**Visit note: locking power cord for server racks**

The customer runs data halls and keeps losing servers when someone brushes a cable behind a rack. They want a short mains cord, C19 connector to C20 plug, that locks at both ends. We expect 100,000 a year. It is a mid-priced product: dearer than a plain cord, but bought by the thousand.

**What it plugs into**
- Equipment end: any standard IEC 60320 C20 inlet, with no catch or hole to hold on to. It takes a 28 x 20 mm nose, 20 mm deep. Pins are 6 x 2 mm, line and neutral 13 mm apart, earth centred 8 mm above them. They reach 15 mm into the nose, earth 18 mm.
- PDU end: a recess of 33.5 x 25.5 mm round a 28 x 20 mm boss, 20 mm long, with the same pin pattern. The broad wall beside line and neutral has a notch 6 mm wide and 1.5 mm deep. With the plug home, its catching edge is 19 mm behind the plug's front edge.

**Targets**
- 16 A, 250 V AC, continuous, in dry air up to 35 °C. Every cord passes 2,000 V.
- At least 0.9 m long, under 200 g.
- Behind the panel, each end with its release stays within 38 x 31 mm, and within 65 mm before the cable is free to bend.
- Locked, the equipment end holds a 100 N pull on the cord, and the PDU end 200 N.
- Each release works with one hand, without tools, at 15 N or less, and returns by itself.
- Once released, the equipment end comes out at 50 N or less.
- The PDU end shows blue, their colour for this feed.

**Our side**
We are a cord-set maker with moulding, overmoulding, stamping, cold heading, crimping and a toolroom. Outside suppliers cover cable, springs, machining, die casting, heat treatment and plating.

**Design reasoning**

Each end has its own frame: x runs back from the mating face, y along the broad side, z toward earth.

**1. What the pulls and the current ask**

The locks see 100 N and 200 N along the cord. Neither may reach the crimps, so each pull needs its own path from lock to cable jacket.

I take bought H05V2V2-F 3G1.5 cable, 8 mm across. The cord is about 1.1 m overall, with some 1.03 m of copper per core. At 13.3 mΩ/m, the loss is 16² x 2 x 1.03 x 0.0133 = 7 W. Spread over about 0.025 m² of jacket at 12 W/m²K, that is a rise of some 23 K. Warm copper resists about 16 % more, which makes it 27 K, or 62 °C in 35 °C air. Ordinary PVC cores are good for 70 °C, and a coiled cord can pass that. The cable is therefore the heat-resistant kind, good for 90 °C, and has to be tested coiled.

Cores of 2.5 mm² would run cooler. They add 3 x 1 mm² x 1.03 m of copper, 28 g, to a cord of about 170 g, and their thicker insulation takes it past 200 g.

**2. Holding on to an inlet that offers no catch**

The inlet offers only its shell and pins. The earth pin is the one to grip, because metal may touch it.

- *Plain friction* loses. At a friction of 0.2, holding 100 N takes 250 N on each flat at all times, and pushing the plug in would also take 100 N.
- *A tilting plate* tightens only when pulled. I choose this.

The plate is 1.2 mm thick with a 6.4 x 2.2 mm window. At a tilt of 8.4° the window's clear height is 2.2 cos 8.4° - 1.2 sin 8.4° = 2.0 mm, and its long edges bite the pin's flats. At the full 16° it closes to 1.8 mm, which leaves reserve for thin pins.

The pivot decides whether it locks itself. The biting edges stand 1.5 mm apart along the pin. With the pivot 10.5 mm from the pin's centre, the friction needed is 1.5 / (2 x 10.5) = 0.07. A pivot only 4 mm away would need 0.19, too much to rely on. So a 4.4 mm leg runs down between line and neutral to a ledge in the nose.

At 100 N the leg bends at its shoulder fillets: 100 x 5.9 / (4.4 x 1.2² / 6) = 560 MPa. The webs beside the window also carry the clamping force of 100 x 10.5 / 1.5 = 700 N, and I estimate 650 MPa there. That calls for hardened stainless 420, which yields at some 1,300 MPa.

**3. Letting go with one finger**

Earth stands alone in its row, so the corners beside it are free. One takes a red PA6 slider and its spring; the other is cored out. The slider's fork holds the plate's ear 10 mm above the pivot. A stroke of 2.8 mm brings the plate to within about 2° of square, and the window, then 2.2 cos 2° - 1.2 sin 2° = 2.16 mm high, clears the 2 mm pin.

The stainless spring has 0.5 mm wire, 4.2 mm outside diameter and 13 active coils, which gives 0.83 N/mm. It is 21.5 mm free and 17 mm fitted, so it pushes with 3.7 N at rest and 6.1 N at full stroke. The nose's front wall and the cover are the stops.

**4. Live metal beside an earthed plate**

The plate's leg passes between two live pins. The contact holder therefore reaches forward to the nose's front wall and sleeves line and neutral past the lock. The wall between leg and pin slot is 0.9 mm, the thinnest insulation between live and earthed metal.

The socket contacts are 0.6 mm phosphor bronze, tinned. Their 1.2 mm throat opens to 2 mm on the pin. I estimate 10 N per leaf and 360 MPa, both to be tested.

**5. Catching the PDU's notch**

A separate steel latch would need its own anchorage beside the pins. A tongue moulded in the shroud needs none. Rooted at the rear, its free end would be buried in the outlet; rooted at the front, the free end comes out under the thumb.

The tongue is 5 mm wide and runs from x = 8.5 to 27.5. Its hook stands 1.3 mm proud and keeps about 0.8 mm of catch with the plug pushed across the recess. Under the hook there is 1.6 mm of room above the outlet's boss, enough for it to sink flush. I estimate 3.2 mm of travel at the tip, 5 to 7 N and about 2 % strain. That strain rules out glass fibre, so the shroud is unfilled. The carrier stops the tip at 4 mm.

A pull loads the tongue in thrust: 200 / (5 x 1.4) = 29 MPa. Bending adds to it. I estimate 55 MPa in all where the outlet's catch props the hook, and nearly 80 MPa where it doesn't. PA6 yields at some 80 MPa dry, but at about 45 MPa once it has drawn moisture from the air. The shroud is therefore PEI, which yields at some 105 MPa and draws little moisture. It is about as stiff as dry PA6, so the thumb force stays at 5 to 7 N.

**6. Taking the pull past the crimps**

Screwed halves would bring seams, screws and a separate cable clamp. I overmould in two steps instead.

- A PVC inner mould grips 10 mm of jacket: 200 / (π x 8 x 10) = 0.8 MPa.
- It fills four windows in the nose, 6 x 2.6 mm each: 100 / 62 = 1.6 MPa in shear.
- In the shroud it fills three windows, 72 mm² in all: 200 / 72 = 2.8 MPa.
- The earth core has a bow at each end, so it is strained last.
- A soft TPE grip follows, with a finger waist and a slotted cone.

Cover and carrier close the lock, contact and latch pockets against the melt.

**7. Making 100,000 a year**

| Pieces | Process | What it asks |
| --- | --- | --- |
| Nose, holder, cover, carrier (PA6-GF30 V0) | injection moulding | 0.6° draft, pockets open along the pull; nose: side slides for its windows |
| Slider (PA6 V0), shroud (PEI) | injection moulding | slider: fork open along the pull; shroud: side slides for hook, slits and windows, and a hotter tool for PEI |
| Lock plate | stamping, window shaved, hardening | 2.1 mm webs beside the window |
| Socket contacts | progressive die, tinning | one thickness, bends of twice the thickness |
| Pins (brass C260) | cold forming from wire, nickel plating | round collar and barrel, coined tip |
| Inner moulds, grips | moulding over the laid-in cord | faces on which the steel can shut |

The cable is bought, and a supplier coils the spring to our drawing.

**8. Order of assembly**

1. Hang the plate's ear in the slider's fork and lay both into the front of the holder.
2. Push them into the nose from behind, then add the spring.
3. Strip the cable, thread the cover onto the cores and crimp on the socket contacts. They can't pass the cover's holes afterwards.
4. Push the contacts into the holder and snap in the cover.
5. Crimp on the pins, press them into the carrier and press the carrier into the shroud.
6. Shoot both inner moulds, then both grips.
7. Test continuity, polarity and 2,000 V; try both locks on gauges.

**9. Check against the brief**

| Target | Verdict |
| --- | --- |
| Inlet and outlet fit | Met on size: nose 28 x 20 mm just behind the inlet's mouth and slimmer in front, cavity 29 x 21 mm at its floor, shroud 33 x 25 mm, pins 6 x 2 mm, 15 and 18 mm long. The hook's catch isn't shown: it has under 0.1 mm of play along the cord, and moulding can use that up. Get the notch's tolerance from the customer, move the hook's back forward to suit, and try it on a gauge |
| 16 A in 35 °C dry air | To be tested; jacket estimated at 62 °C, hotter if coiled |
| 2,000 V | To be tested on every cord; the 0.9 mm wall is the place to watch |
| 0.9 m, under 200 g | Met: about 1.1 m, about 170 g |
| 38 x 31 mm | Met: 34.4 x 23.5 mm over the slider, 33 x 27.4 mm over the latch pad |
| 65 mm behind the panel | Met: 56 mm at both ends |
| 100 N at the equipment | To be tested; the plate is strong enough, at an estimated 650 MPa of 1,300, but it may creep if the plug is rocked under load |
| 200 N at the PDU | To be tested warm, with and without a prop from the outlet. Without it, the PEI tongue has an estimated margin of 105 / 80 = 1.3, less when warm; PA6 would yield first when moist and have no margin even when dry |
| Release at 15 N, self-returning | Spring force met at 6.1 N; latch force and friction to be tested |
| Out at 50 N | Estimated 6 x 10 N x 0.3 = 18 N; to be tested |
| Blue PDU end | Met: plugged in, the latch with its frame and a 2 mm band of the shroud show |
| 100,000 a year | The processes suit it, but the output isn't shown; work out cycle times and mould cavities |
| Mid price | Not costed; PEI makes the shroud dearer. Price the whole cord before ordering tools |

Two points stay open with the self-locking plate. Its edges can mark the inlet's earth pin, and a taut cord has to be eased before the slider will free it. We must ask the customer whether both are acceptable; if not, the plate and its release have to change.

design.py (build123d, millimetres) builds the pieces and their assembly, and ends with product, the parts list, where each made piece names the folder of its shop programs. Its other words: bodies: what moves as one, the first standing still; joins: how the copies of a body hold; joints: a tree, each at 0 in the pose drawn; stops: copies that meet at the end of a range; loops: pins that close a linkage; springs: their two ends; order: each copy with the way it comes from, and how far; show: about six seconds of the product at work; set: formed after fitting; along: threaded on before the wire is fixed; in_place: wound, tied or threaded where it sits; limbs: a latch, tab or flap that bends as part of its piece; yearly: how many are made in a year; spec: the ratings, loads, sizes and flows of such a product; tools: tool points with their payload.

FILE: design.py
"""Locking C19 to C20 power cord, 16 A 250 V.

Each end has its own frame: x runs back from the mating face, y along the broad side, z toward the earth pole.
"""
from functools import cache
from math import asin, cos, degrees, dist, radians, sin, sqrt, tan

from build123d import *


DRAFT, WALL, RIB, PLAY, PRESS, EDGE_R, LEAD_IN = 0.6, 1.5, 1.2, 0.2, 0.06, 0.8, 0.3
SLOPE = tan(radians(DRAFT))

# IEC 60320 C19 and C20 faces
POLE_PITCH, ROW_Z = 13, 4
POLES = [(-POLE_PITCH / 2, -ROW_Z), (POLE_PITCH / 2, -ROW_Z), (0, ROW_Z)]
PIN_W, PIN_T, LINE_PIN_L, EARTH_PIN_L = 6, 2, 15, 18
NOSE_W, NOSE_H, NOSE_R, NOSE_L = 28, 20, 3.5, 20.5
CAVITY_W, CAVITY_H, CAVITY_R, CAVITY_L = 29, 21, 2.5, 20  # at the floor
SLOT_W, SLOT_H = 6.6, 2.6

# Nose housing, holder and cover
HOUSING_L, FLANGE_L, FLANGE_H = 32.5, 2, 0.7  # the flange keys the housing into the grip
ROOM_W, ROOM_H, ROOM_R = 24.6, 16.6, 2
COVER_X, COVER_BACK, SEAT_W, SEAT_H, SEAT_R = 25, 27.5, 25.9, 17.9, 2.7  # the room widens to a seat for the cover
BARB_X, BARB_L, BARB_W, BARB_H = 27, 1.2, 4, 0.4
ANCHOR_W, ANCHOR_Y = 6, 6.5  # windows that the inner mould fills
HOOD_X, HOOD_Y = 30.5, -8.7
HOLDER_PLAY, GROOVE_W, GROOVE_TOP = 0.1, 1.4, 0.6
CORING, CORING_AT = (4.2, 7.4, 1), (8.8, 3)  # width, height and corner radius
BOSS_Y, BOSS_W, BOSS_FOOT = -16.3, 9.4, 7.2  # a dovetail let into the collar, on which the grip's mould shuts

# Lock plate
PLATE_T, PLATE_R, HEAD_W, HEAD_H, LEG_W, EAR_H, EAR_Y = 1.2, 0.6, 10.6, 8.1, 4.4, 2, -9.4
PIVOT_X, PIVOT_Z, HEEL, ARM = 5.7, -6.5, 1.6, 10
WINDOW_W, WINDOW_H, WINDOW_R = 6.4, 2.2, 0.3  # bites the flats of the earth pin at a tilt of 8.4 degrees, and closes to 1.8 at the slider's stop
CHAMBER_X = PIVOT_X + PLATE_T + PLAY
STROKE = 2.8
TILT = degrees(asin(STROKE / ARM))

# Slider and spring
BUTTON_X, BUTTON_L, BUTTON_W, BUTTON_T, BUTTON_Y, RIDGE_H = 22, 8.5, 6, 0.9, -16.6, 1.5
BAR_Y, BAR_T, BAR_H = -12.1, 2, 6
STEM_X, STEM_END, STEM_H = 23.2, 26.2, 2.6
FORK_W, FORK_Y, SPRING_X = 1.8, -5.6, 8  # the fork's back never leaves the holder's channel, which guides it
SPRING_D, SPRING_WIRE, SPRING_COILS, SPRING_FREE = 4.2, 0.5, 13, 21.5
GUIDE_L = 6  # the cover's pin in the spring
SPRING_AT = ((BAR_Y + BAR_T + FORK_Y) / 2, BAR_H / 2)
SPRING_L = COVER_X - SPRING_X

# Socket contact
STRIP_T, BEND_R, FOLD_Y = 0.6, 1.2, 2.6
BOX_X, BOX_L, NECK_L, WING_H, CROWN = 16.5, 3.5, 1.5, 2.5, 0.9
LEAF_W, LEAF_ROOT, LEAF_L, LEAF_ANGLE = 5, 0.6, 7, 4.8
LIP_L, LIP_ANGLE = 0.7, 28
POCKET_H = 4.4
FOLD_R, BARREL_X = BEND_R + STRIP_T, BOX_X + BOX_L + NECK_L
CONTACT_AT = [Pos(0, y, z) * Rot(X=180 * (y > 0)) for y, z in POLES]  # the folds of line and neutral face each other

# Shroud, latch and pin carrier
SHROUD_W, SHROUD_H, SHROUD_R, SHROUD_L = 33, 25, 4.5, 22
RIM_W, RIM_H, RIM_R, OPENING_W = 26.5, 21, 3, 21.7
RIM_ANCHOR_X, RIM_ANCHORS = (24.5, 29), [(0, 8, 1), (-8, 4, -1), (8, 4, -1)]  # windows that the inner mould fills: y, width and side
TAB_W, TAB_X = 10.5, 32.5
TONGUE_W, TONGUE_ROOT, TONGUE_END, SLIT = 5, 8.5, 27.5, 1
TONGUE_T = [(TONGUE_ROOT, 1.9), (12, 1.2), (CAVITY_L, 0.9), (TAB_X, 0.75)]  # x and depth under the shroud's face
HOOK_X, HOOK_L, HOOK_LAND, HOOK_H, HOOK_R, HOOK_LEAN = 19, 9.5, 0.4, 1.3, 0.15, 5
PAD_X, PAD_TOP_X, PAD_TOP, PAD_H, DIMPLE_R, DIMPLE_H = 20.2, 24.7, 4.4, 2.4, 3.5, 0.4
CHANNEL_W, FACE_Z = TONGUE_W + 2 * SLIT, -SHROUD_H / 2
SEAT_X, FLOOR_X, ROOF_Z, STOP_Z, BARRIER_W, BARRIER_T = 21.3, 23.4, -8.2, -7.6, 20, 1.1
LATCH_ANGLE = 12  # the tip meets its stop after 4 mm; the tongue really bends in a curve, and the hook is flush after 3.2

# Pins
TIP_L, TIP_W, TIP_T, PIN_R = 0.9, 4.4, 1.4, 0.6
COLLAR_D, COLLAR_X, PIN_END = 6.4, 21.8, 29.5
BARREL_D, BARREL_BORE, CRIMP_L = 3.4, 1.9, 4.6  # before crimping

# Cable H05V2V2-F 3G1.5
CABLE_D, JACKET_BORE, CORE_D, LAY_R = 8, 6.5, 2.9, 1.72
COPPER_D = 1.4  # the strands, 1.6 across when loose, as the crimps compact them
JACKET_X, FAN_SLOPE, BOW_L, BOW_W = 46, 0.4, 15, 4.2
IN_JACKET = [(LAY_R * cos(radians(a)), LAY_R * sin(radians(a))) for a in (210, 330, 90)]
WIRE_Y = FOLD_Y + BEND_R - COPPER_D / 2
BARRELS = [(y - WIRE_Y if y > 0 else y + WIRE_Y, z) for y, z in POLES]

# Grips and inner moulds: rows of x, width, height and corner radius
CONE_X, CONE_D, GRIP_L, CONE_END_D = 58, 16, 76, 11
FUNNEL = (CONE_X, 16.6, 16.4, 7.8)
C19_COLLAR = [(NOSE_L, 32.5, 23.5, 5), (HOUSING_L, 32.5, 23.5, 5), (34, 31, 22, 5)]
C19_WAIST = [C19_COLLAR[-1], (38, 26, 19, 5), (42, 24.5, 18, 5), (46, 26, 20, 5), (48.5, 27.5, 21.5, 5), (50.5, 28, 22, 5)]
C19_FLARE = [C19_WAIST[-1], (52.5, 27, 21.5, 5.5), (55, 23, 19.5, 6.5), FUNNEL]
C20_COLLAR = [(SHROUD_L, 32.8, 24.8, SHROUD_R), (27, 32.2, 24.7, SHROUD_R), (32, 30, 24.6, SHROUD_R), (36, 26, 24.4, SHROUD_R)]
C20_WAIST = [C20_COLLAR[-1], (39, 23, 21, 4.5), (42.5, 22.5, 19.5, 4.5), (46, 23.2, 20.8, 4.5), (48, 23.8, 21.7, 4.5), (50, 24, 22, 4.5)]
C20_FLARE = [C20_WAIST[-1], (52.5, 23, 21.3, 5), (55, 20.5, 19.3, 6.5), FUNNEL]
RELIEF_X, RELIEF_PITCH, RELIEF_W, SPINE_W = 63, 4.6, 1.8, 3.5
INNER_NECK = [(42, 16, 12, 5), (46, 16, 12, 5)]
INNER_END = (56, 11.5, 11, 5)
C19_INNER = [(HOUSING_L, 26.4, 15.6, 3), (34.5, 26.4, 15.6, 3), *INNER_NECK, (50, 19, 14.5, 4.5), INNER_END]
C20_INNER = [(TAB_X, 24, 15, 4), (35, 24, 15, 4), *INNER_NECK, (50, 17, 15, 4.5), INNER_END]

# Pockets that core out the inner moulds and key the grips into them: x, y, z of the floor, and the side they open to
KEY_D, KEY_X, RIM_KEY_X, RIM_KEY_Y = 3.6, 35.5, 28, 7.7
C19_KEYS = [(KEY_X, -5.5, 1, 1), (KEY_X, 7, 1, 1), (KEY_X, -8, -1, -1), (KEY_X, 8, -1, -1)]
C20_KEYS = [(KEY_X, -7.7, 0, 1), (KEY_X, 6, 0, 1), (KEY_X, 0, -1, -1)]
RIM_KEYS = [(RIM_KEY_X, y, 1.8, 1) for y in (-RIM_KEY_Y, RIM_KEY_Y)]

C19_ROLL, C20_ROLL = -53, 105
C19_AT = Pos(26, -46, 26.5) * Rot(Z=46.5) * Rot(Y=10) * Rot(X=C19_ROLL)
C20_AT = Pos(-30.5, -60.5, 34) * Rot(Z=129.5) * Rot(Y=15.5) * Rot(X=C20_ROLL)
LOOP = [(-86, 39, 9.5), (-81, 80, 5), (-40, 112, 4.5), (21, 122, 4.5), (76, 92, 4.5), (90.5, 64, 4.5), (91.5, 36, 4), (71, -14.5, 4), (4, -48, 4),
        (-60, -29, 4.8), (-94, 27, 5.2), (-91, 71, 11.5), (-50, 116, 13), (30, 120, 13), (87, 80, 15), (95, 42, 15)]


def drafted(xs, width, height, radius=0, grow=0, at=(0, 0)):
    """A rectangle drawn along x; it grows (1) or shrinks (-1) by the draft on its way."""
    with BuildPart() as prism:
        with BuildSketch(Plane.YZ.offset(xs[0])), Locations(at):
            RectangleRounded(width, height, radius) if radius else Rectangle(width, height)
        extrude(amount=xs[1] - xs[0], taper=-grow * DRAFT)
    return prism.part


def block(xs, ys, zs, grow=0):
    """The same between pairs of coordinates."""
    return drafted(xs, abs(ys[1] - ys[0]), abs(zs[1] - zs[0]), 0, grow, (sum(ys) / 2, sum(zs) / 2))


def across(width):
    return -width / 2, width / 2


def rod(xs, d, at=(0, 0)):
    return Solid.make_cylinder(d / 2, xs[1] - xs[0], Plane((xs[0], *at), z_dir=(1, 0, 0)))


def window(xs, y, width, side):
    """A tapered core along z, out through the upper (1) or lower (-1) wall of housing or rim."""
    with BuildPart() as core:
        with BuildSketch(Plane((sum(xs) / 2, y, side * (ROOM_H / 2 - PLAY)), x_dir=(1, 0, 0), z_dir=(0, 0, side))):
            Rectangle(xs[1] - xs[0], width)
        extrude(amount=2 * WALL, taper=-DRAFT)
    return core.part


def key_pins(keys):
    """Tapered pins along z, from the floors of the pockets outward."""
    return [Solid.make_cone(KEY_D / 2, KEY_D / 2 + 0.25, SHROUD_H / 2 - side * z, Plane((x, y, z), z_dir=(0, 0, side))) for x, y, z, side in keys]


def lofted(rows, ruled=False):
    """A body through rows; its narrow sides lean in from the parting at z = 0."""
    with BuildPart() as body:
        for x, width, height, radius in rows:
            with BuildSketch(Plane.YZ.offset(x)) as section:
                top = width / 2 - height / 2 * tan(radians(1))
                Polygon((width / 2, 0), (top, height / 2), (-top, height / 2), (-width / 2, 0), (-top, -height / 2), (top, -height / 2), align=None)
                fillet([v for v in section.vertices() if abs(v.Y) > 1], radius)
        loft(ruled=ruled)
    return body.part


# C19 end

@cache
def housing_outside():
    taper = 2 * NOSE_L * SLOPE
    with BuildPart() as outside:
        add(drafted((0, HOUSING_L), NOSE_W - taper, NOSE_H - taper, NOSE_R, 1))
        fillet(outside.faces().sort_by(Axis.X)[0].edges(), EDGE_R)
        add(drafted((HOUSING_L - FLANGE_L, HOUSING_L), NOSE_W + 2 * FLANGE_H, NOSE_H + 2 * FLANGE_H, NOSE_R + FLANGE_H))
        with BuildSketch(Plane.YZ.offset(NOSE_L)):
            Polygon((BOSS_Y, -BOSS_W / 2), (-ROOM_W / 2, -BOSS_FOOT / 2), (-ROOM_W / 2, BOSS_FOOT / 2), (BOSS_Y, BOSS_W / 2), align=None)
        extrude(amount=HOUSING_L - NOSE_L, taper=-DRAFT)
    return outside.part


def housing_room(play=0):
    return drafted((WALL, COVER_X), ROOM_W - 2 * play, ROOM_H - 2 * play, ROOM_R - play, 1)


def seat_room():
    return drafted((COVER_X, HOUSING_L), SEAT_W, SEAT_H, SEAT_R, 1)


def stem_slot():
    return block((STEM_X - PLAY, HOUSING_L), (BUTTON_Y - 1, BAR_Y), (-PLAY, STEM_H + PLAY), 1)


def barb_windows():
    return [window((BARB_X - BARB_L, BARB_X), 0, BARB_W + PLAY, side) for side in (1, -1)]


def anchor_windows():
    return [window((COVER_BACK + PLAY, HOUSING_L - FLANGE_L - PLAY), y, ANCHOR_W, side) for y in (-ANCHOR_Y, ANCHOR_Y) for side in (1, -1)]


@cache
def make_nose_housing():
    with BuildPart() as nose:
        add(housing_outside())
        add([housing_room(), seat_room(), stem_slot(), *barb_windows(), *anchor_windows()], mode=Mode.SUBTRACT)
        with BuildSketch(Plane.YZ), Locations(*POLES):
            Rectangle(SLOT_W, SLOT_H)
        extrude(amount=WALL, mode=Mode.SUBTRACT)
        chamfer([e for slot in nose.faces().sort_by(Axis.X)[0].inner_wires() for e in slot.edges()], LEAD_IN)
        # ledge on whose edge the lock plate rocks
        add(block((WALL, PIVOT_X), across(LEG_W), (-ROOM_H / 2 - 0.5, PIVOT_Z), -1))
    return nose.part


def lock_chamber():
    """The room for the lock plate's head, leg and heel, and the groove that parts line from neutral."""
    front, leg = (WALL, CHAMBER_X), across(LEG_W + 2 * PLAY)
    return block(front, (-NOSE_W / 2, HEAD_W / 2 + PLAY), (-PLAY - 0.1, NOSE_H / 2), -1).fuse(
        block(front, leg, (-NOSE_H / 2, 0), -1), block((WALL, CHAMBER_X + 2 * PLAY), leg, (-NOSE_H / 2, PIVOT_Z), -1),
        block((WALL, COVER_X), across(GROOVE_W + 2 * PLAY), (-NOSE_H / 2, GROOVE_TOP), -1))


def holder_outside():
    return housing_room(HOLDER_PLAY) - lock_chamber()


@cache
def make_contact_holder():
    """Stands on the housing's front wall, so that it sleeves line and neutral past the lock."""
    leaves = drafted((CHAMBER_X, COVER_X), SLOT_W, POCKET_H, 0.4, 1)
    fold = block((BOX_X - 0.1, COVER_X), (0, FOLD_Y + FOLD_R + 0.1), across(2 * FOLD_R + 0.1), 1)  # its end stops the contact
    with BuildPart() as holder:
        add(holder_outside())
        for room in (leaves, fold, drafted((WALL, CHAMBER_X), SLOT_W - PLAY, SLOT_H, 0, 1)):
            add([place * room for place in CONTACT_AT], mode=Mode.SUBTRACT)
        # channel for slider and spring, and a cored-out corner opposite
        add(block((CHAMBER_X, COVER_X), (-NOSE_W / 2, FORK_Y + PLAY), (-PLAY, BAR_H + PLAY), 1), mode=Mode.SUBTRACT)
        add(drafted((WALL + RIB, COVER_X), *CORING, 1, CORING_AT), mode=Mode.SUBTRACT)
    return holder.part


def tail_room():
    return block((COVER_X, STEM_END + STROKE + PLAY), (BUTTON_Y - 1, HOOD_Y - RIB), (-PLAY - 0.1, STEM_H + PLAY + 0.1), -1)


def funnels():
    return [Solid.make_cone(CORE_D / 2, CORE_D / 2 + LEAD_IN, 2 * LEAD_IN, Plane((COVER_BACK - 2 * LEAD_IN, *at), z_dir=(1, 0, 0))) for at in BARRELS]


@cache
def make_cover():
    with BuildPart() as cover:
        add(seat_room())
        split(bisect_by=Plane.YZ.offset(COVER_BACK), keep=Keep.BOTTOM)
        # a hood over the slider's tail, and a plug for the end of its slot
        add(block((COVER_BACK, HOOD_X), (-NOSE_W / 2, HOOD_Y), (-PLAY - RIB, STEM_H + PLAY + RIB), -1) & seat_room())
        add((stem_slot() & housing_outside()) - seat_room() - housing_room())
        add([tail_room(), block((WALL, COVER_X), across(2 * NOSE_W), across(NOSE_H))], mode=Mode.SUBTRACT)
        # a barrier between earth and the live cores, and two barbs
        add(block((COVER_BACK, HOUSING_L), (HOOD_Y - RIB / 2, BARRIER_W / 2), across(BARRIER_T), -1))
        with BuildSketch(Plane.XZ):
            Polygon((BARB_X - BARB_L, SEAT_H / 2), (BARB_X, SEAT_H / 2), (BARB_X, SEAT_H / 2 + BARB_H), align=None)
            mirror(about=Plane.XZ)
        extrude(amount=BARB_W / 2, both=True)
        # holes of the thinnest standard core's size (2.9 to 3.2) hug the soft insulation and keep the melt out
        add([*(rod((COVER_X, COVER_BACK), CORE_D, at) for at in BARRELS), *funnels()], mode=Mode.SUBTRACT)
        with BuildSketch(Plane.YZ.offset(COVER_X)), Locations(SPRING_AT):
            Circle(SPRING_D / 2 - SPRING_WIRE - PLAY)
        extrude(amount=-GUIDE_L, taper=2)
    return cover.part


def plate_outline():
    """Heel, leg, head and the ear for the slider, in y and z."""
    heel, ear = PIVOT_Z - HEEL, PIVOT_Z + ARM
    right = [(LEG_W / 2, heel), (LEG_W / 2, 0), (HEAD_W / 2, 0), (HEAD_W / 2, HEAD_H)]
    left = [(-y, z) for y, z in right[::-1]]
    return [*right, left[0], (-HEAD_W / 2, ear + EAR_H / 2), (EAR_Y, ear + EAR_H / 2), (EAR_Y, ear - EAR_H / 2), (-HEAD_W / 2, ear - EAR_H / 2), *left[1:]]


@cache
def make_lock_plate():
    """Stands square to x. The leg puts its pivot 10.5 from the pin, so that it locks itself from a friction of 0.07."""
    with BuildPart() as plate:
        with BuildSketch(Plane.YZ) as blank:
            Polygon(*plate_outline(), align=None)
            fillet(blank.vertices(), PLATE_R)
            with Locations(POLES[2]):
                RectangleRounded(WINDOW_W, WINDOW_H, WINDOW_R, mode=Mode.SUBTRACT)
        extrude(amount=PLATE_T)
    return plate.part


@cache
def make_slider():
    bar_end, inner, end = COVER_X - STROKE, BAR_Y + BAR_T, BUTTON_X + BUTTON_L
    with BuildPart() as slider:
        # bar with a fork for the lock plate's ear; the spring sits on the fork's back
        with BuildSketch():
            Polygon((WALL, BAR_Y), (bar_end, BAR_Y), (bar_end, inner), (SPRING_X, inner), (SPRING_X, FORK_Y), (WALL, FORK_Y), align=None)
            with Locations((PIVOT_X - STROKE + PLATE_T / 2, EAR_Y - 2 * PLAY)):
                Rectangle(FORK_W, HEAD_W, align=(Align.CENTER, Align.MIN), mode=Mode.SUBTRACT)
        extrude(amount=BAR_H, taper=DRAFT)
        # tail and stem
        with BuildSketch():
            Polygon((bar_end - 1, BAR_Y), (STEM_X, BAR_Y), (STEM_X, BUTTON_Y), (STEM_END, BUTTON_Y), (STEM_END, inner), (bar_end - 1, inner), align=None)
        extrude(amount=STEM_H)
        # button, rising to a thumb ridge
        with BuildSketch() as button:
            Polygon((BUTTON_X, BUTTON_Y), (BUTTON_X, BUTTON_Y - BUTTON_T), (BUTTON_X + 3, BUTTON_Y - BUTTON_T), (end - 1.5, BUTTON_Y - RIDGE_H),
                    (end, BUTTON_Y - RIDGE_H), (end, BUTTON_Y), align=None)
            fillet([v for v in button.vertices() if v.Y < BUTTON_Y - 0.5], 0.4)
        extrude(amount=BUTTON_W / 2, both=True)
    return slider.part


def make_spring():
    with BuildPart() as spring:
        with BuildSketch():
            Circle(SPRING_D / 2)
            Circle(SPRING_D / 2 - SPRING_WIRE, mode=Mode.SUBTRACT)
        extrude(amount=SPRING_L)
    return spring.part


def folded(xs, legs):
    """The strip folded to a U, whose legs point to -y."""
    mid_r = BEND_R + STRIP_T / 2
    with BuildPart() as channel:
        with BuildSketch(Plane.YZ.offset(xs[0])):
            with BuildLine():
                leg = Line((FOLD_Y - legs, -mid_r), (FOLD_Y, -mid_r))
                fold = JernArc(leg @ 1, leg % 1, mid_r, 180)
                Line(fold @ 1, (FOLD_Y - legs, mid_r))
            trace(line_width=STRIP_T)
        extrude(amount=xs[1] - xs[0])
    return channel.part


@cache
def make_socket_contact(crimped=True):
    """Two leaves on a folded box, and an open crimp barrel. The pin spreads the throat from 1.2 to 2, and each leaf then presses with 10 N."""
    mid_r = BEND_R + STRIP_T / 2
    with BuildPart() as contact:
        add(folded((BOX_X, BOX_X + BOX_L), FOLD_Y + LEAF_W / 2))
        add(folded((BOX_X + BOX_L, BARREL_X if crimped else COVER_X), WING_H))  # neck and barrel are as wide as the two leaves
        with BuildSketch(Plane.XZ):
            with BuildLine():
                root = Line((BOX_X, -mid_r), (BOX_X - LEAF_ROOT, -mid_r))
                bend = JernArc(root @ 1, root % 1, mid_r, -LEAF_ANGLE)
                leaf = Line(bend @ 1, bend @ 1 + bend % 1 * LEAF_L)
                throat = JernArc(leaf @ 1, leaf % 1, mid_r, LEAF_ANGLE + LIP_ANGLE)
                Line(throat @ 1, throat @ 1 + throat % 1 * LIP_L)
            trace(line_width=STRIP_T)
            mirror(about=Plane.XZ)
        extrude(amount=LEAF_W / 2, both=True)
        if crimped:  # the wings are rolled in and pressed solid round the strands
            with BuildSketch(Plane.YZ.offset(BARREL_X)):
                with BuildLine():
                    CenterArc((FOLD_Y, 0), FOLD_R, -90, 180)
                    ThreePointArc((FOLD_Y, FOLD_R), (FOLD_Y - CROWN, 0), (FOLD_Y, -FOLD_R))
                make_face()
                with Locations((WIRE_Y, 0)):
                    Circle(COPPER_D / 2, mode=Mode.SUBTRACT)
            extrude(amount=COVER_X - BARREL_X)
    return contact.part


# C20 end

def shroud_rim():
    return drafted((SHROUD_L, TAB_X), RIM_W, RIM_H, RIM_R, -1)

def shroud_tab():
    """The frame round the latch, let into the grip."""
    with BuildPart() as tab:
        add(block((SEAT_X, TAB_X), across(TAB_W), (FACE_Z - 1, ROOF_Z), -1))
        split(bisect_by=Plane.XY.offset(FACE_Z))
        add(block((SEAT_X, SHROUD_L), across(SHROUD_W), (-SHROUD_H, FACE_Z + RIB)), mode=Mode.SUBTRACT)
    return tab.part

def rim_room():
    return drafted((SEAT_X, TAB_X), RIM_W - 2 * WALL - PLAY, RIM_H - 2 * WALL - PLAY, RIM_R - WALL, 1) - shroud_tab()


def rim_windows():
    return [window(RIM_ANCHOR_X, *anchor) for anchor in RIM_ANCHORS]


def floor_opening(grip=0):
    return drafted((CAVITY_L, SEAT_X), OPENING_W + grip, grip - 2 * ROOF_Z, WALL + grip / 2)


def shroud_cavity(start=0):
    taper = 2 * (CAVITY_L - start) * SLOPE
    return drafted((start, CAVITY_L), CAVITY_W + taper, CAVITY_H + taper, CAVITY_R + taper / 2, -1)


def latch_channel():
    """The room under the tongue, which thins from its root so that it can sink beside the outlet's boss."""
    with BuildPart() as channel:
        with BuildSketch(Plane.XZ):
            Polygon(*[(x, FACE_Z + depth) for x, depth in TONGUE_T], (TAB_X, 0), (TONGUE_ROOT, 0), align=None)
        extrude(amount=CHANNEL_W, both=True)
        add(block((TONGUE_ROOT, TAB_X), across(CHANNEL_W), (FACE_Z, ROOF_Z + 0.5), 1), mode=Mode.INTERSECT)
    return channel.part


def tongue_room():
    return block((CAVITY_L, TAB_X - WALL), across(CHANNEL_W), (-SHROUD_H, STOP_Z), -1)


def shroud_outside():
    taper = 2 * SHROUD_L * SLOPE
    return drafted((0, SHROUD_L), SHROUD_W - taper, SHROUD_H - taper, SHROUD_R, 1)


@cache
def make_shroud():
    sunk, crest = FACE_Z + PLAY, HOOK_X - (HOOK_H + PLAY) * tan(radians(HOOK_LEAN))
    with BuildPart() as shroud:
        add(shroud_outside())
        add(shroud_cavity(), mode=Mode.SUBTRACT)
        fillet(shroud.faces().sort_by(Axis.X)[0].outer_wire().edges(), EDGE_R)
        chamfer(shroud.faces().sort_by(Axis.X)[0].inner_wires()[0].edges(), LEAD_IN)
        add([shroud_rim(), shroud_tab()])
        # Hook. Its back stands nearly square to the line from the root, so that a pull runs down the ramp as thrust; the outlet's catch props it.
        with BuildSketch(Plane.XZ):
            Polygon((HOOK_X - HOOK_L, sunk), (crest - HOOK_LAND, FACE_Z - HOOK_H), (crest, FACE_Z - HOOK_H), (HOOK_X, sunk), align=None)
        extrude(amount=TONGUE_W / 2, both=True)
        fillet(shroud.edges().filter_by(Axis.Y).sort_by_distance((HOOK_X, 0, FACE_Z))[0], HOOK_R)
        # thumb pad with a dimple
        with BuildSketch(Plane.XY.offset(sunk)), Locations(((PAD_X + TONGUE_END - PLAY) / 2, 0)):
            RectangleRounded(TONGUE_END - PLAY - PAD_X, TONGUE_W - PLAY, 0.6)
        with BuildSketch(Plane.XY.offset(FACE_Z - PAD_H)), Locations((PAD_TOP_X, 0)):
            RectangleRounded(PAD_TOP, PAD_TOP, 1.4)
        loft()
        with Locations((PAD_TOP_X, 0, FACE_Z - PAD_H + DIMPLE_H - DIMPLE_R)):
            Sphere(DIMPLE_R, rotation=(0, 90, 0), mode=Mode.SUBTRACT)
        for room in (rim_room(), floor_opening(), latch_channel(), *rim_windows(), *key_pins(RIM_KEYS)):
            add(room, mode=Mode.SUBTRACT)
        # the slit that frees the tongue ends round at its root
        with BuildSketch(Plane.XY.offset(FACE_Z)) as slit:
            with Locations((TONGUE_ROOT, 0)):
                Rectangle(TONGUE_END + SLIT - TONGUE_ROOT, CHANNEL_W, align=(Align.MIN, Align.CENTER))
                Rectangle(TONGUE_END - TONGUE_ROOT, TONGUE_W, align=(Align.MIN, Align.CENTER), mode=Mode.SUBTRACT)
            fillet(slit.vertices().group_by(Axis.X)[0], 0.45 * SLIT)
        extrude(amount=TONGUE_T[0][1], mode=Mode.SUBTRACT)
    return shroud.part


def collar_seats():
    return [rod((COLLAR_X, FLOOR_X), COLLAR_D - PRESS, pole) for pole in POLES]


@cache
def make_pin_carrier():
    with BuildPart() as carrier:
        add(rim_room())
        split(bisect_by=Plane.YZ.offset(FLOOR_X), keep=Keep.BOTTOM)
        add(floor_opening(PRESS))
        # barriers between the crimps
        add(block((FLOOR_X, TAB_X), across(BARRIER_W), across(BARRIER_T), -1))
        add(block((FLOOR_X, TAB_X), across(BARRIER_T), (STOP_Z + RIB / 2, 0), -1))
        # roof and end wall keep the melt from under the tongue; the roof is its stop
        add(block((FLOOR_X, TAB_X), across(CHANNEL_W + 2), (ROOF_Z - 1, STOP_Z + 1), -1) & rim_room())
        add(latch_channel() & block((TAB_X - WALL, TAB_X), across(TAB_W), across(SHROUD_H)))
        add([tongue_room(), *collar_seats()], mode=Mode.SUBTRACT)
        # the blades pass freely; the collars are pressed in
        with BuildSketch(Plane.YZ.offset(CAVITY_L)), Locations(*POLES):
            RectangleRounded(PIN_W + PLAY / 2, PIN_T + PLAY / 2, PIN_R)
        extrude(amount=COLLAR_X - CAVITY_L, mode=Mode.SUBTRACT)
    return carrier.part


def pin_profile(length, crimped):
    """Radius and x round a pin, from its tip to the floor of its barrel, which has a funnel until it is crimped."""
    tip, blade, floor, outer = CAVITY_L - length, PIN_W / 2 + 0.1, PIN_END - CRIMP_L, BARREL_D / 2
    if crimped:
        swaged = sqrt(BARREL_D**2 - BARREL_BORE**2 + COPPER_D**2) / 2
        barrel = [(outer, floor - PLAY), (swaged, floor + PLAY), (swaged, PIN_END), (COPPER_D / 2, PIN_END), (COPPER_D / 2, floor)]
    else:
        barrel = [(outer, PIN_END), (BARREL_BORE / 2 + LEAD_IN, PIN_END), (BARREL_BORE / 2, PIN_END - LEAD_IN), (BARREL_BORE / 2, floor)]
    return [(0, tip), (TIP_W / 2, tip), (blade, tip + 1.5), (blade, COLLAR_X), (COLLAR_D / 2, COLLAR_X), (COLLAR_D / 2, FLOOR_X), (outer, FLOOR_X), *barrel, (0, floor)]


@cache
def pin(length, crimped=True):  # a flat blade formed from wire
    tip = CAVITY_L - length
    with BuildPart() as part:
        with BuildSketch():
            Polygon(*[(x, r) for r, x in pin_profile(length, crimped)], align=None)
        revolve(axis=Axis.X)
        with BuildSketch(Plane.YZ.offset(tip)):
            Circle(PIN_W)
            RectangleRounded(PIN_W, PIN_T, PIN_R, mode=Mode.SUBTRACT)
        extrude(amount=COLLAR_X - tip, mode=Mode.SUBTRACT)
        if crimped:
            with BuildSketch(Plane.XZ):
                Polygon((tip, TIP_T / 2), (tip + TIP_L, PIN_T / 2), (tip, PIN_T / 2), align=None)
                mirror(about=Plane.XZ)
            extrude(amount=PIN_W, both=True, mode=Mode.SUBTRACT)
    return part.part


def make_line_pin():
    return pin(LINE_PIN_L)


def make_earth_pin():
    return pin(EARTH_PIN_L)


# Cable, bought

def swept(edges, d, bore=0):
    path = Wire(edges)
    with BuildPart() as part:
        with BuildSketch(Plane(path @ 0, z_dir=path % 0)):
            Circle(d / 2)
            if bore:
                Circle(bore / 2, mode=Mode.SUBTRACT)
        sweep(path=path)
    return part.part


@cache
def cable_line():
    start, end = Plane(C20_AT * Pos(GRIP_L, 0, 0)), Plane(C19_AT * Pos(GRIP_L, 0, 0))
    return Edge.make_spline([start.origin, *map(Vector, LOOP), end.origin], [start.x_dir, -end.x_dir], scale=False)


def lead(start, crimp, lay):
    """The way of a core from its crimp into the jacket and to the end of the grip. Earth has a bow, so that it is strained last."""
    earth = lay == IN_JACKET[2]
    run = BOW_L if earth else dist(crimp, lay) / FAN_SLOPE
    a, b, c, d = Vector(start, *crimp), Vector(JACKET_X - run, *crimp), Vector(JACKET_X, *lay), Vector(GRIP_L, *lay)
    bow = [Vector(JACKET_X - run / 2, b.Y - BOW_W, (b.Z + c.Z) / 2)] * earth
    fan = Edge.make_spline([b, *bow, c], [Vector(run, 0, 0)] * 2, parameters=[0, *[0.5] * earth, 1], scale=False)
    return [Edge.make_line(a, b), fan, Edge.make_line(c, d)]


def make_jacket():
    straight = Edge.make_line((JACKET_X, 0, 0), (GRIP_L, 0, 0))
    return swept([C20_AT * straight, cable_line(), C19_AT * straight], CABLE_D, JACKET_BORE)


def make_core(at_pin, at_socket):
    """One core with its stripped ends, between two of the POLES."""
    line, points = cable_line(), []
    for step in range(81):
        u = step / 80
        section = Plane(line @ u, x_dir=Vector(0, 0, 1).cross(line % u), z_dir=line % u)
        points.append((section.location * Rot(Z=C20_ROLL * (1 - u) - C19_ROLL * u) * Pos(*IN_JACKET[at_pin])).position)
    path = [*(C20_AT * e for e in lead(PIN_END, POLES[at_pin], IN_JACKET[at_pin])),
            Edge.make_spline(points, [line % 0, line % 1], scale=False),
            *(C19_AT * e for e in lead(COVER_X, BARRELS[at_socket], IN_JACKET[at_socket])[::-1])]
    in_pin = rod((PIN_END - CRIMP_L + PLAY, PIN_END + 1), COPPER_D, POLES[at_pin])
    in_socket = rod((BARREL_X, COVER_X + 1), COPPER_D, BARRELS[at_socket])
    return swept(path, CORE_D) + C20_AT * in_pin + C19_AT * in_socket


def jacket_end():
    return rod((JACKET_X, GRIP_L + 8), CABLE_D)


def core_ends(start, crimps):
    return [swept(lead(start, crimp, lay)[:2], CORE_D) for crimp, lay in zip(crimps, IN_JACKET)]


# Mouldings over the cable

@cache
def c19_inner_outside():
    """Fills the housing behind the cover, and its windows, so that a pull on the jacket passes straight to the housing."""
    in_housing = (seat_room() & block((COVER_BACK, HOUSING_L), across(NOSE_W), across(NOSE_H))) - tail_room()
    return lofted(C19_INNER, ruled=True).fuse(in_housing, *funnels(), *(peg & housing_outside() for peg in anchor_windows())).cut(*key_pins(C19_KEYS))


@cache
def c20_inner_outside():
    """Fills the shroud's rim and its windows in the same way."""
    in_rim = (rim_room() & block((FLOOR_X, TAB_X), across(RIM_W), across(RIM_H))) - tongue_room()
    return lofted(C20_INNER, ruled=True).fuse(in_rim, *(peg & shroud_rim() for peg in rim_windows())).cut(*key_pins(C20_KEYS + RIM_KEYS))


def moulded_over(outside, inserts):
    with BuildPart() as moulding:
        add(outside)
        for insert in inserts:
            add(insert, mode=Mode.SUBTRACT)
    return moulding.part


def c19_inner_inserts():
    return [make_cover(), jacket_end(), *core_ends(COVER_X, BARRELS)]


def make_c19_inner_mould():
    return moulded_over(c19_inner_outside(), c19_inner_inserts())


def c20_pins():
    return [Pos(0, *pole) * pin(length) for pole, length in zip(POLES, (LINE_PIN_L, LINE_PIN_L, EARTH_PIN_L))]


def c20_inner_inserts():
    strands = [rod((PIN_END - CRIMP_L, PIN_END), COPPER_D, pole) for pole in POLES]
    return [make_pin_carrier(), *c20_pins(), *strands, jacket_end(), *core_ends(PIN_END, POLES)]


def make_c20_inner_mould():
    return moulded_over(c20_inner_outside(), c20_inner_inserts())


def grip_outside(collar, waist, flare, spine):
    """Collar, finger waist, flare and a strain relief that is slotted down to the jacket on both sides of its spine."""
    with BuildPart() as grip:
        add([collar, lofted(waist), lofted(flare)])
        with BuildSketch() as cone:
            Polygon((CONE_X, 0), (CONE_X, CONE_D / 2), (GRIP_L, CONE_END_D / 2), (GRIP_L, 0), align=None)
            fillet(cone.vertices().group_by(Axis.X)[-1].sort_by(Axis.Y)[-1], EDGE_R)
        revolve(axis=Axis.X)
        with BuildPart(mode=Mode.SUBTRACT):
            with BuildSketch(), Locations(*[(RELIEF_X + k * RELIEF_PITCH, 0) for k in range(3)]):
                Rectangle(RELIEF_W, CONE_D + 2)
            extrude(amount=CONE_D, both=True, taper=-1)
            add(spine, mode=Mode.SUBTRACT)
    return grip.part


@cache
def c19_grip_outside():
    return grip_outside(lofted(C19_COLLAR, ruled=True), C19_WAIST, C19_FLARE, block((CONE_X, GRIP_L), across(2 * CONE_D), across(SPINE_W)))


@cache
def c20_grip_outside():
    with BuildPart() as spine:
        with BuildSketch(), Locations((CONE_X, 0)):
            Rectangle(GRIP_L - CONE_X, SPINE_W, align=(Align.MIN, Align.CENTER))
        extrude(amount=CONE_D, both=True, taper=1)
    return grip_outside(lofted(C20_COLLAR), C20_WAIST, C20_FLARE, spine.part)


def c19_grip_inserts():
    return [housing_outside().cut(*barb_windows()), make_cover(), lofted(C19_INNER, ruled=True).cut(*key_pins(C19_KEYS)), jacket_end()]


def c20_grip_inserts():
    return [(shroud_outside() + shroud_rim() + shroud_tab() + lofted(C20_INNER, ruled=True)).cut(*key_pins(C20_KEYS + RIM_KEYS)), jacket_end()]


def make_c19_grip():
    return moulded_over(c19_grip_outside(), c19_grip_inserts())


def make_c20_grip():
    return moulded_over(c20_grip_outside(), c20_grip_inserts())


if __name__ == "__main__":
    assembly = Compound(children=[
        Location() * make_jacket(),  # Cable jacket-1
        Location() * make_core(1, 0),  # Line core-1
        Location() * make_core(0, 1),  # Neutral core-1
        Location() * make_core(2, 2),  # Earth core-1
        C19_AT * make_nose_housing(),  # Nose housing-1
        C19_AT * make_contact_holder(),  # Contact holder-1
        C19_AT * make_cover(),  # Cover-1
        C19_AT * Pos(PIVOT_X, 0, PIVOT_Z) * Rot(Y=-TILT) * Pos(Z=-PIVOT_Z) * make_lock_plate(),  # Lock plate-1
        C19_AT * make_slider(),  # Release slider-1
        C19_AT * Pos(SPRING_X, *SPRING_AT) * Rot(Y=90) * make_spring(),  # Return spring-1
        *[C19_AT * place * make_socket_contact() for place in CONTACT_AT],  # Socket contact
        C19_AT * make_c19_inner_mould(),  # C19 inner mould-1
        C19_AT * make_c19_grip(),  # C19 grip-1
        C20_AT * make_shroud(),  # Shroud-1
        C20_AT * make_pin_carrier(),  # Pin carrier-1
        *[C20_AT * Pos(0, y, z) * make_line_pin() for y, z in POLES[:2]],  # Line pin
        C20_AT * Pos(0, *POLES[2]) * make_earth_pin(),  # Earth pin-1
        C20_AT * make_c20_inner_mould(),  # C20 inner mould-1
        C20_AT * make_c20_grip(),  # C20 grip-1
    ])


C19, C20 = Plane(C19_AT), Plane(C20_AT)
CABLE = "mains cable H05V2V2-F 3G1.5, 90 C, 16 A 300/500 V"
BLACK, BLUE = "#1b1b1c plastic", "#1062c8 plastic"
CORES = ["Line core-1", "Neutral core-1", "Earth core-1"]
CONTACTS = ["Socket contact-1", "Socket contact-2", "Socket contact-3"]
PINS = ["Line pin-2", "Line pin-1", "Earth pin-1"]  # line, neutral (the same piece) and earth

product = {
    "name": "Locking C19 to C20 power cord",
    "yearly": 100000,
    "pieces": {
        "Cable jacket": {"bought": CABLE, "material": "PVC", "finish": BLACK, "grams": 35},
        "Line core": {"bought": CABLE, "material": "copper", "finish": "brown plastic", "grams": 20},
        "Neutral core": {"bought": CABLE, "material": "copper", "finish": "blue plastic", "grams": 20},
        "Earth core": {"bought": CABLE, "material": "copper", "finish": "green plastic", "grams": 20},
        "Nose housing": {"folder": "nose_housing", "material": "PA6-GF30 V0", "finish": "#242426 plastic"},
        "Contact holder": {"folder": "contact_holder", "material": "PA6-GF30 V0", "finish": BLACK},
        "Cover": {"folder": "cover", "material": "PA6-GF30 V0", "finish": BLACK},
        "Lock plate": {"folder": "lock_plate", "material": "stainless steel 420", "finish": "stainless steel"},
        "Release slider": {"folder": "slider", "material": "PA6 V0", "finish": "#a5141e plastic"},
        "Return spring": {"folder": "spring", "material": "stainless steel 304", "finish": "stainless steel"},
        "Socket contact": {"folder": "socket_contact", "material": "phosphor bronze", "finish": "tin", "set": True},
        "C19 inner mould": {"folder": "c19_inner_mould", "material": "PVC", "finish": "grey plastic"},  # a 90 C plug compound
        "C19 grip": {"folder": "c19_grip", "material": "TPE", "finish": BLACK},
        "Shroud": {"folder": "shroud", "material": "PEI", "finish": BLUE},
        "Pin carrier": {"folder": "pin_carrier", "material": "PA6-GF30 V0", "finish": BLUE},
        "Line pin": {"folder": "line_pin", "material": "brass C260", "finish": "nickel", "set": True},
        "Earth pin": {"folder": "earth_pin", "material": "brass C260", "finish": "nickel", "set": True},
        "C20 inner mould": {"folder": "c20_inner_mould", "material": "PVC", "finish": "grey plastic"},  # a 90 C plug compound
        "C20 grip": {"folder": "c20_grip", "material": "TPE", "finish": BLACK},
    },
    "bodies": {"cord": ["Cable jacket-1"], "slider": ["Release slider-1"], "plate": ["Lock plate-1"]},
    "joins": [
        *[[core, end, "crimp"] for ends in (CONTACTS, PINS) for core, end in zip(CORES, ends)],
        *[[name, "Pin carrier-1", "press"] for name in PINS],  # the inner mould then locks the collars in their seats
        ["Cover-1", "Nose housing-1", "snap"],
        ["Pin carrier-1", "Shroud-1", "press"],  # the inner mould then locks it on its seat
        *[["C19 inner mould-1", insert, "overmould"] for insert in ("Nose housing-1", "Cover-1", "Cable jacket-1", *CORES)],
        *[["C20 inner mould-1", insert, "overmould"] for insert in ("Shroud-1", "Pin carrier-1", "Cable jacket-1", *CORES, *PINS)],
        *[["C19 grip-1", insert, "overmould"] for insert in ("Nose housing-1", "Cover-1", "C19 inner mould-1", "Cable jacket-1")],
        *[["C20 grip-1", insert, "overmould"] for insert in ("Shroud-1", "Pin carrier-1", "C20 inner mould-1", "Cable jacket-1")],
    ],
    "joints": [
        {"name": "release", "type": "slide", "on": "cord", "moves": "slider", "at": C19.from_local_coords((SPRING_X, *SPRING_AT)), "axis": C19.x_dir, "range": [0, STROKE]},
        {"name": "tilt", "type": "hinge", "on": "cord", "moves": "plate", "at": C19.from_local_coords((PIVOT_X, 0, PIVOT_Z)), "axis": C19.y_dir,
         "range": [0, TILT]},  # the plate has no pin: it rocks on the edge of its ledge
    ],
    "loops": [{"between": ["slider", "plate"], "type": "slot", "along": C19.z_dir, "axis": C19.y_dir,
               "at": C19.from_local_coords((PIVOT_X - STROKE, SPRING_AT[0], PIVOT_Z + ARM * cos(radians(TILT))))}],
    "stops": [{"joint": "release", "at": 0, "between": ["Release slider-1", "Nose housing-1"]},
              {"joint": "release", "at": STROKE, "between": ["Release slider-1", "Cover-1"]},
              {"joint": "latch", "at": LATCH_ANGLE, "between": ["latch", "Pin carrier-1"]}],
    "limbs": [{"name": "latch", "of": "Shroud-1", "at": C20.from_local_coords((TONGUE_ROOT, 0, FACE_Z + TONGUE_T[0][1] / 2)), "axis": -C20.y_dir, "range": [0, LATCH_ANGLE],
               "box": [[TONGUE_ROOT + SLIT / 2, -(TONGUE_W + SLIT) / 2, FACE_Z - PAD_H - 1], [TONGUE_END + SLIT / 2, (TONGUE_W + SLIT) / 2, FACE_Z + TONGUE_T[0][1]]]}],
    "springs": [{"copy": "Return spring-1", "from": ["slider", C19.from_local_coords((SPRING_X, *SPRING_AT))], "to": ["cord", C19.from_local_coords((COVER_X, *SPRING_AT))]}],

    "order": [
        {"group": "lock", "steps": [{"put": ["Release slider-1"]}, {"put": ["Lock plate-1"], "from": C19.y_dir, "travel": 10}]},
        {"group": "insert", "steps": [{"put": ["Contact holder-1"]}, {"put": ["@lock"], "from": -C19.x_dir, "travel": 35}]},
        {"group": "nose", "steps": [{"put": ["Nose housing-1"]},
                                    {"put": ["@insert"], "from": C19.x_dir, "travel": 35},
                                    {"put": ["Return spring-1"], "from": C19.x_dir, "travel": 30}]},
        {"put": ["Cable jacket-1", *CORES]},
        {"put": ["Cover-1"], "from": -C19.x_dir, "travel": 10},
        {"put": CONTACTS, "from": -C19.x_dir, "travel": 10},
        {"put": ["@nose"], "from": -C19.x_dir, "travel": 35},
        {"put": PINS, "from": -C20.x_dir, "travel": 10},
        {"put": ["Pin carrier-1"], "from": -C20.x_dir, "travel": 30},
        {"put": ["Shroud-1"], "from": -C20.x_dir, "travel": 35},
        {"put": ["C19 inner mould-1"], "from": C19.x_dir, "travel": 60},  # injection moulded in place, not slid on
        {"put": ["C20 inner mould-1"], "from": C20.x_dir, "travel": 60},  # injection moulded in place, not slid on
        {"put": ["C19 grip-1", "C20 grip-1"], "in_place": "poured"},  # injection moulded in place
    ],

    "show": [{"move": {"release": STROKE}, "seconds": 1.5}, {"move": {"release": 0}, "seconds": 1},
             {"move": {"latch": LATCH_ANGLE}, "seconds": 1.5}, {"move": {"latch": 0}, "seconds": 1}],
    "spec": {
        "volts": 250,
        "grams": 170,
        "mates": [["Nose housing-1", "C19"], ["Shroud-1", "C20"]],
        "swap": {"pull": C20.x_dir, "grip": "C20 grip-1", "release": "latch", "tools": False},
        "work": [{"drive": "release", "by": "finger", "out": "tilt", "travel": TILT}],
        "loads": [{"on": "Lock plate-1", "newtons": 100, "way": -C19.x_dir, "at": C19.from_local_coords((PIVOT_X - STROKE + PLATE_T / 2, *POLES[2]))},
                  {"on": "Shroud-1", "newtons": 200, "way": -C20.x_dir, "at": C20.from_local_coords((HOOK_X, 0, -(SHROUD_H + HOOK_H) / 2))}],
        "watts": 7,  # lost in the cores at 16 A
        "ip": 20,
        "amps": {name: 16 for name in CONTACTS + PINS},
    },
}
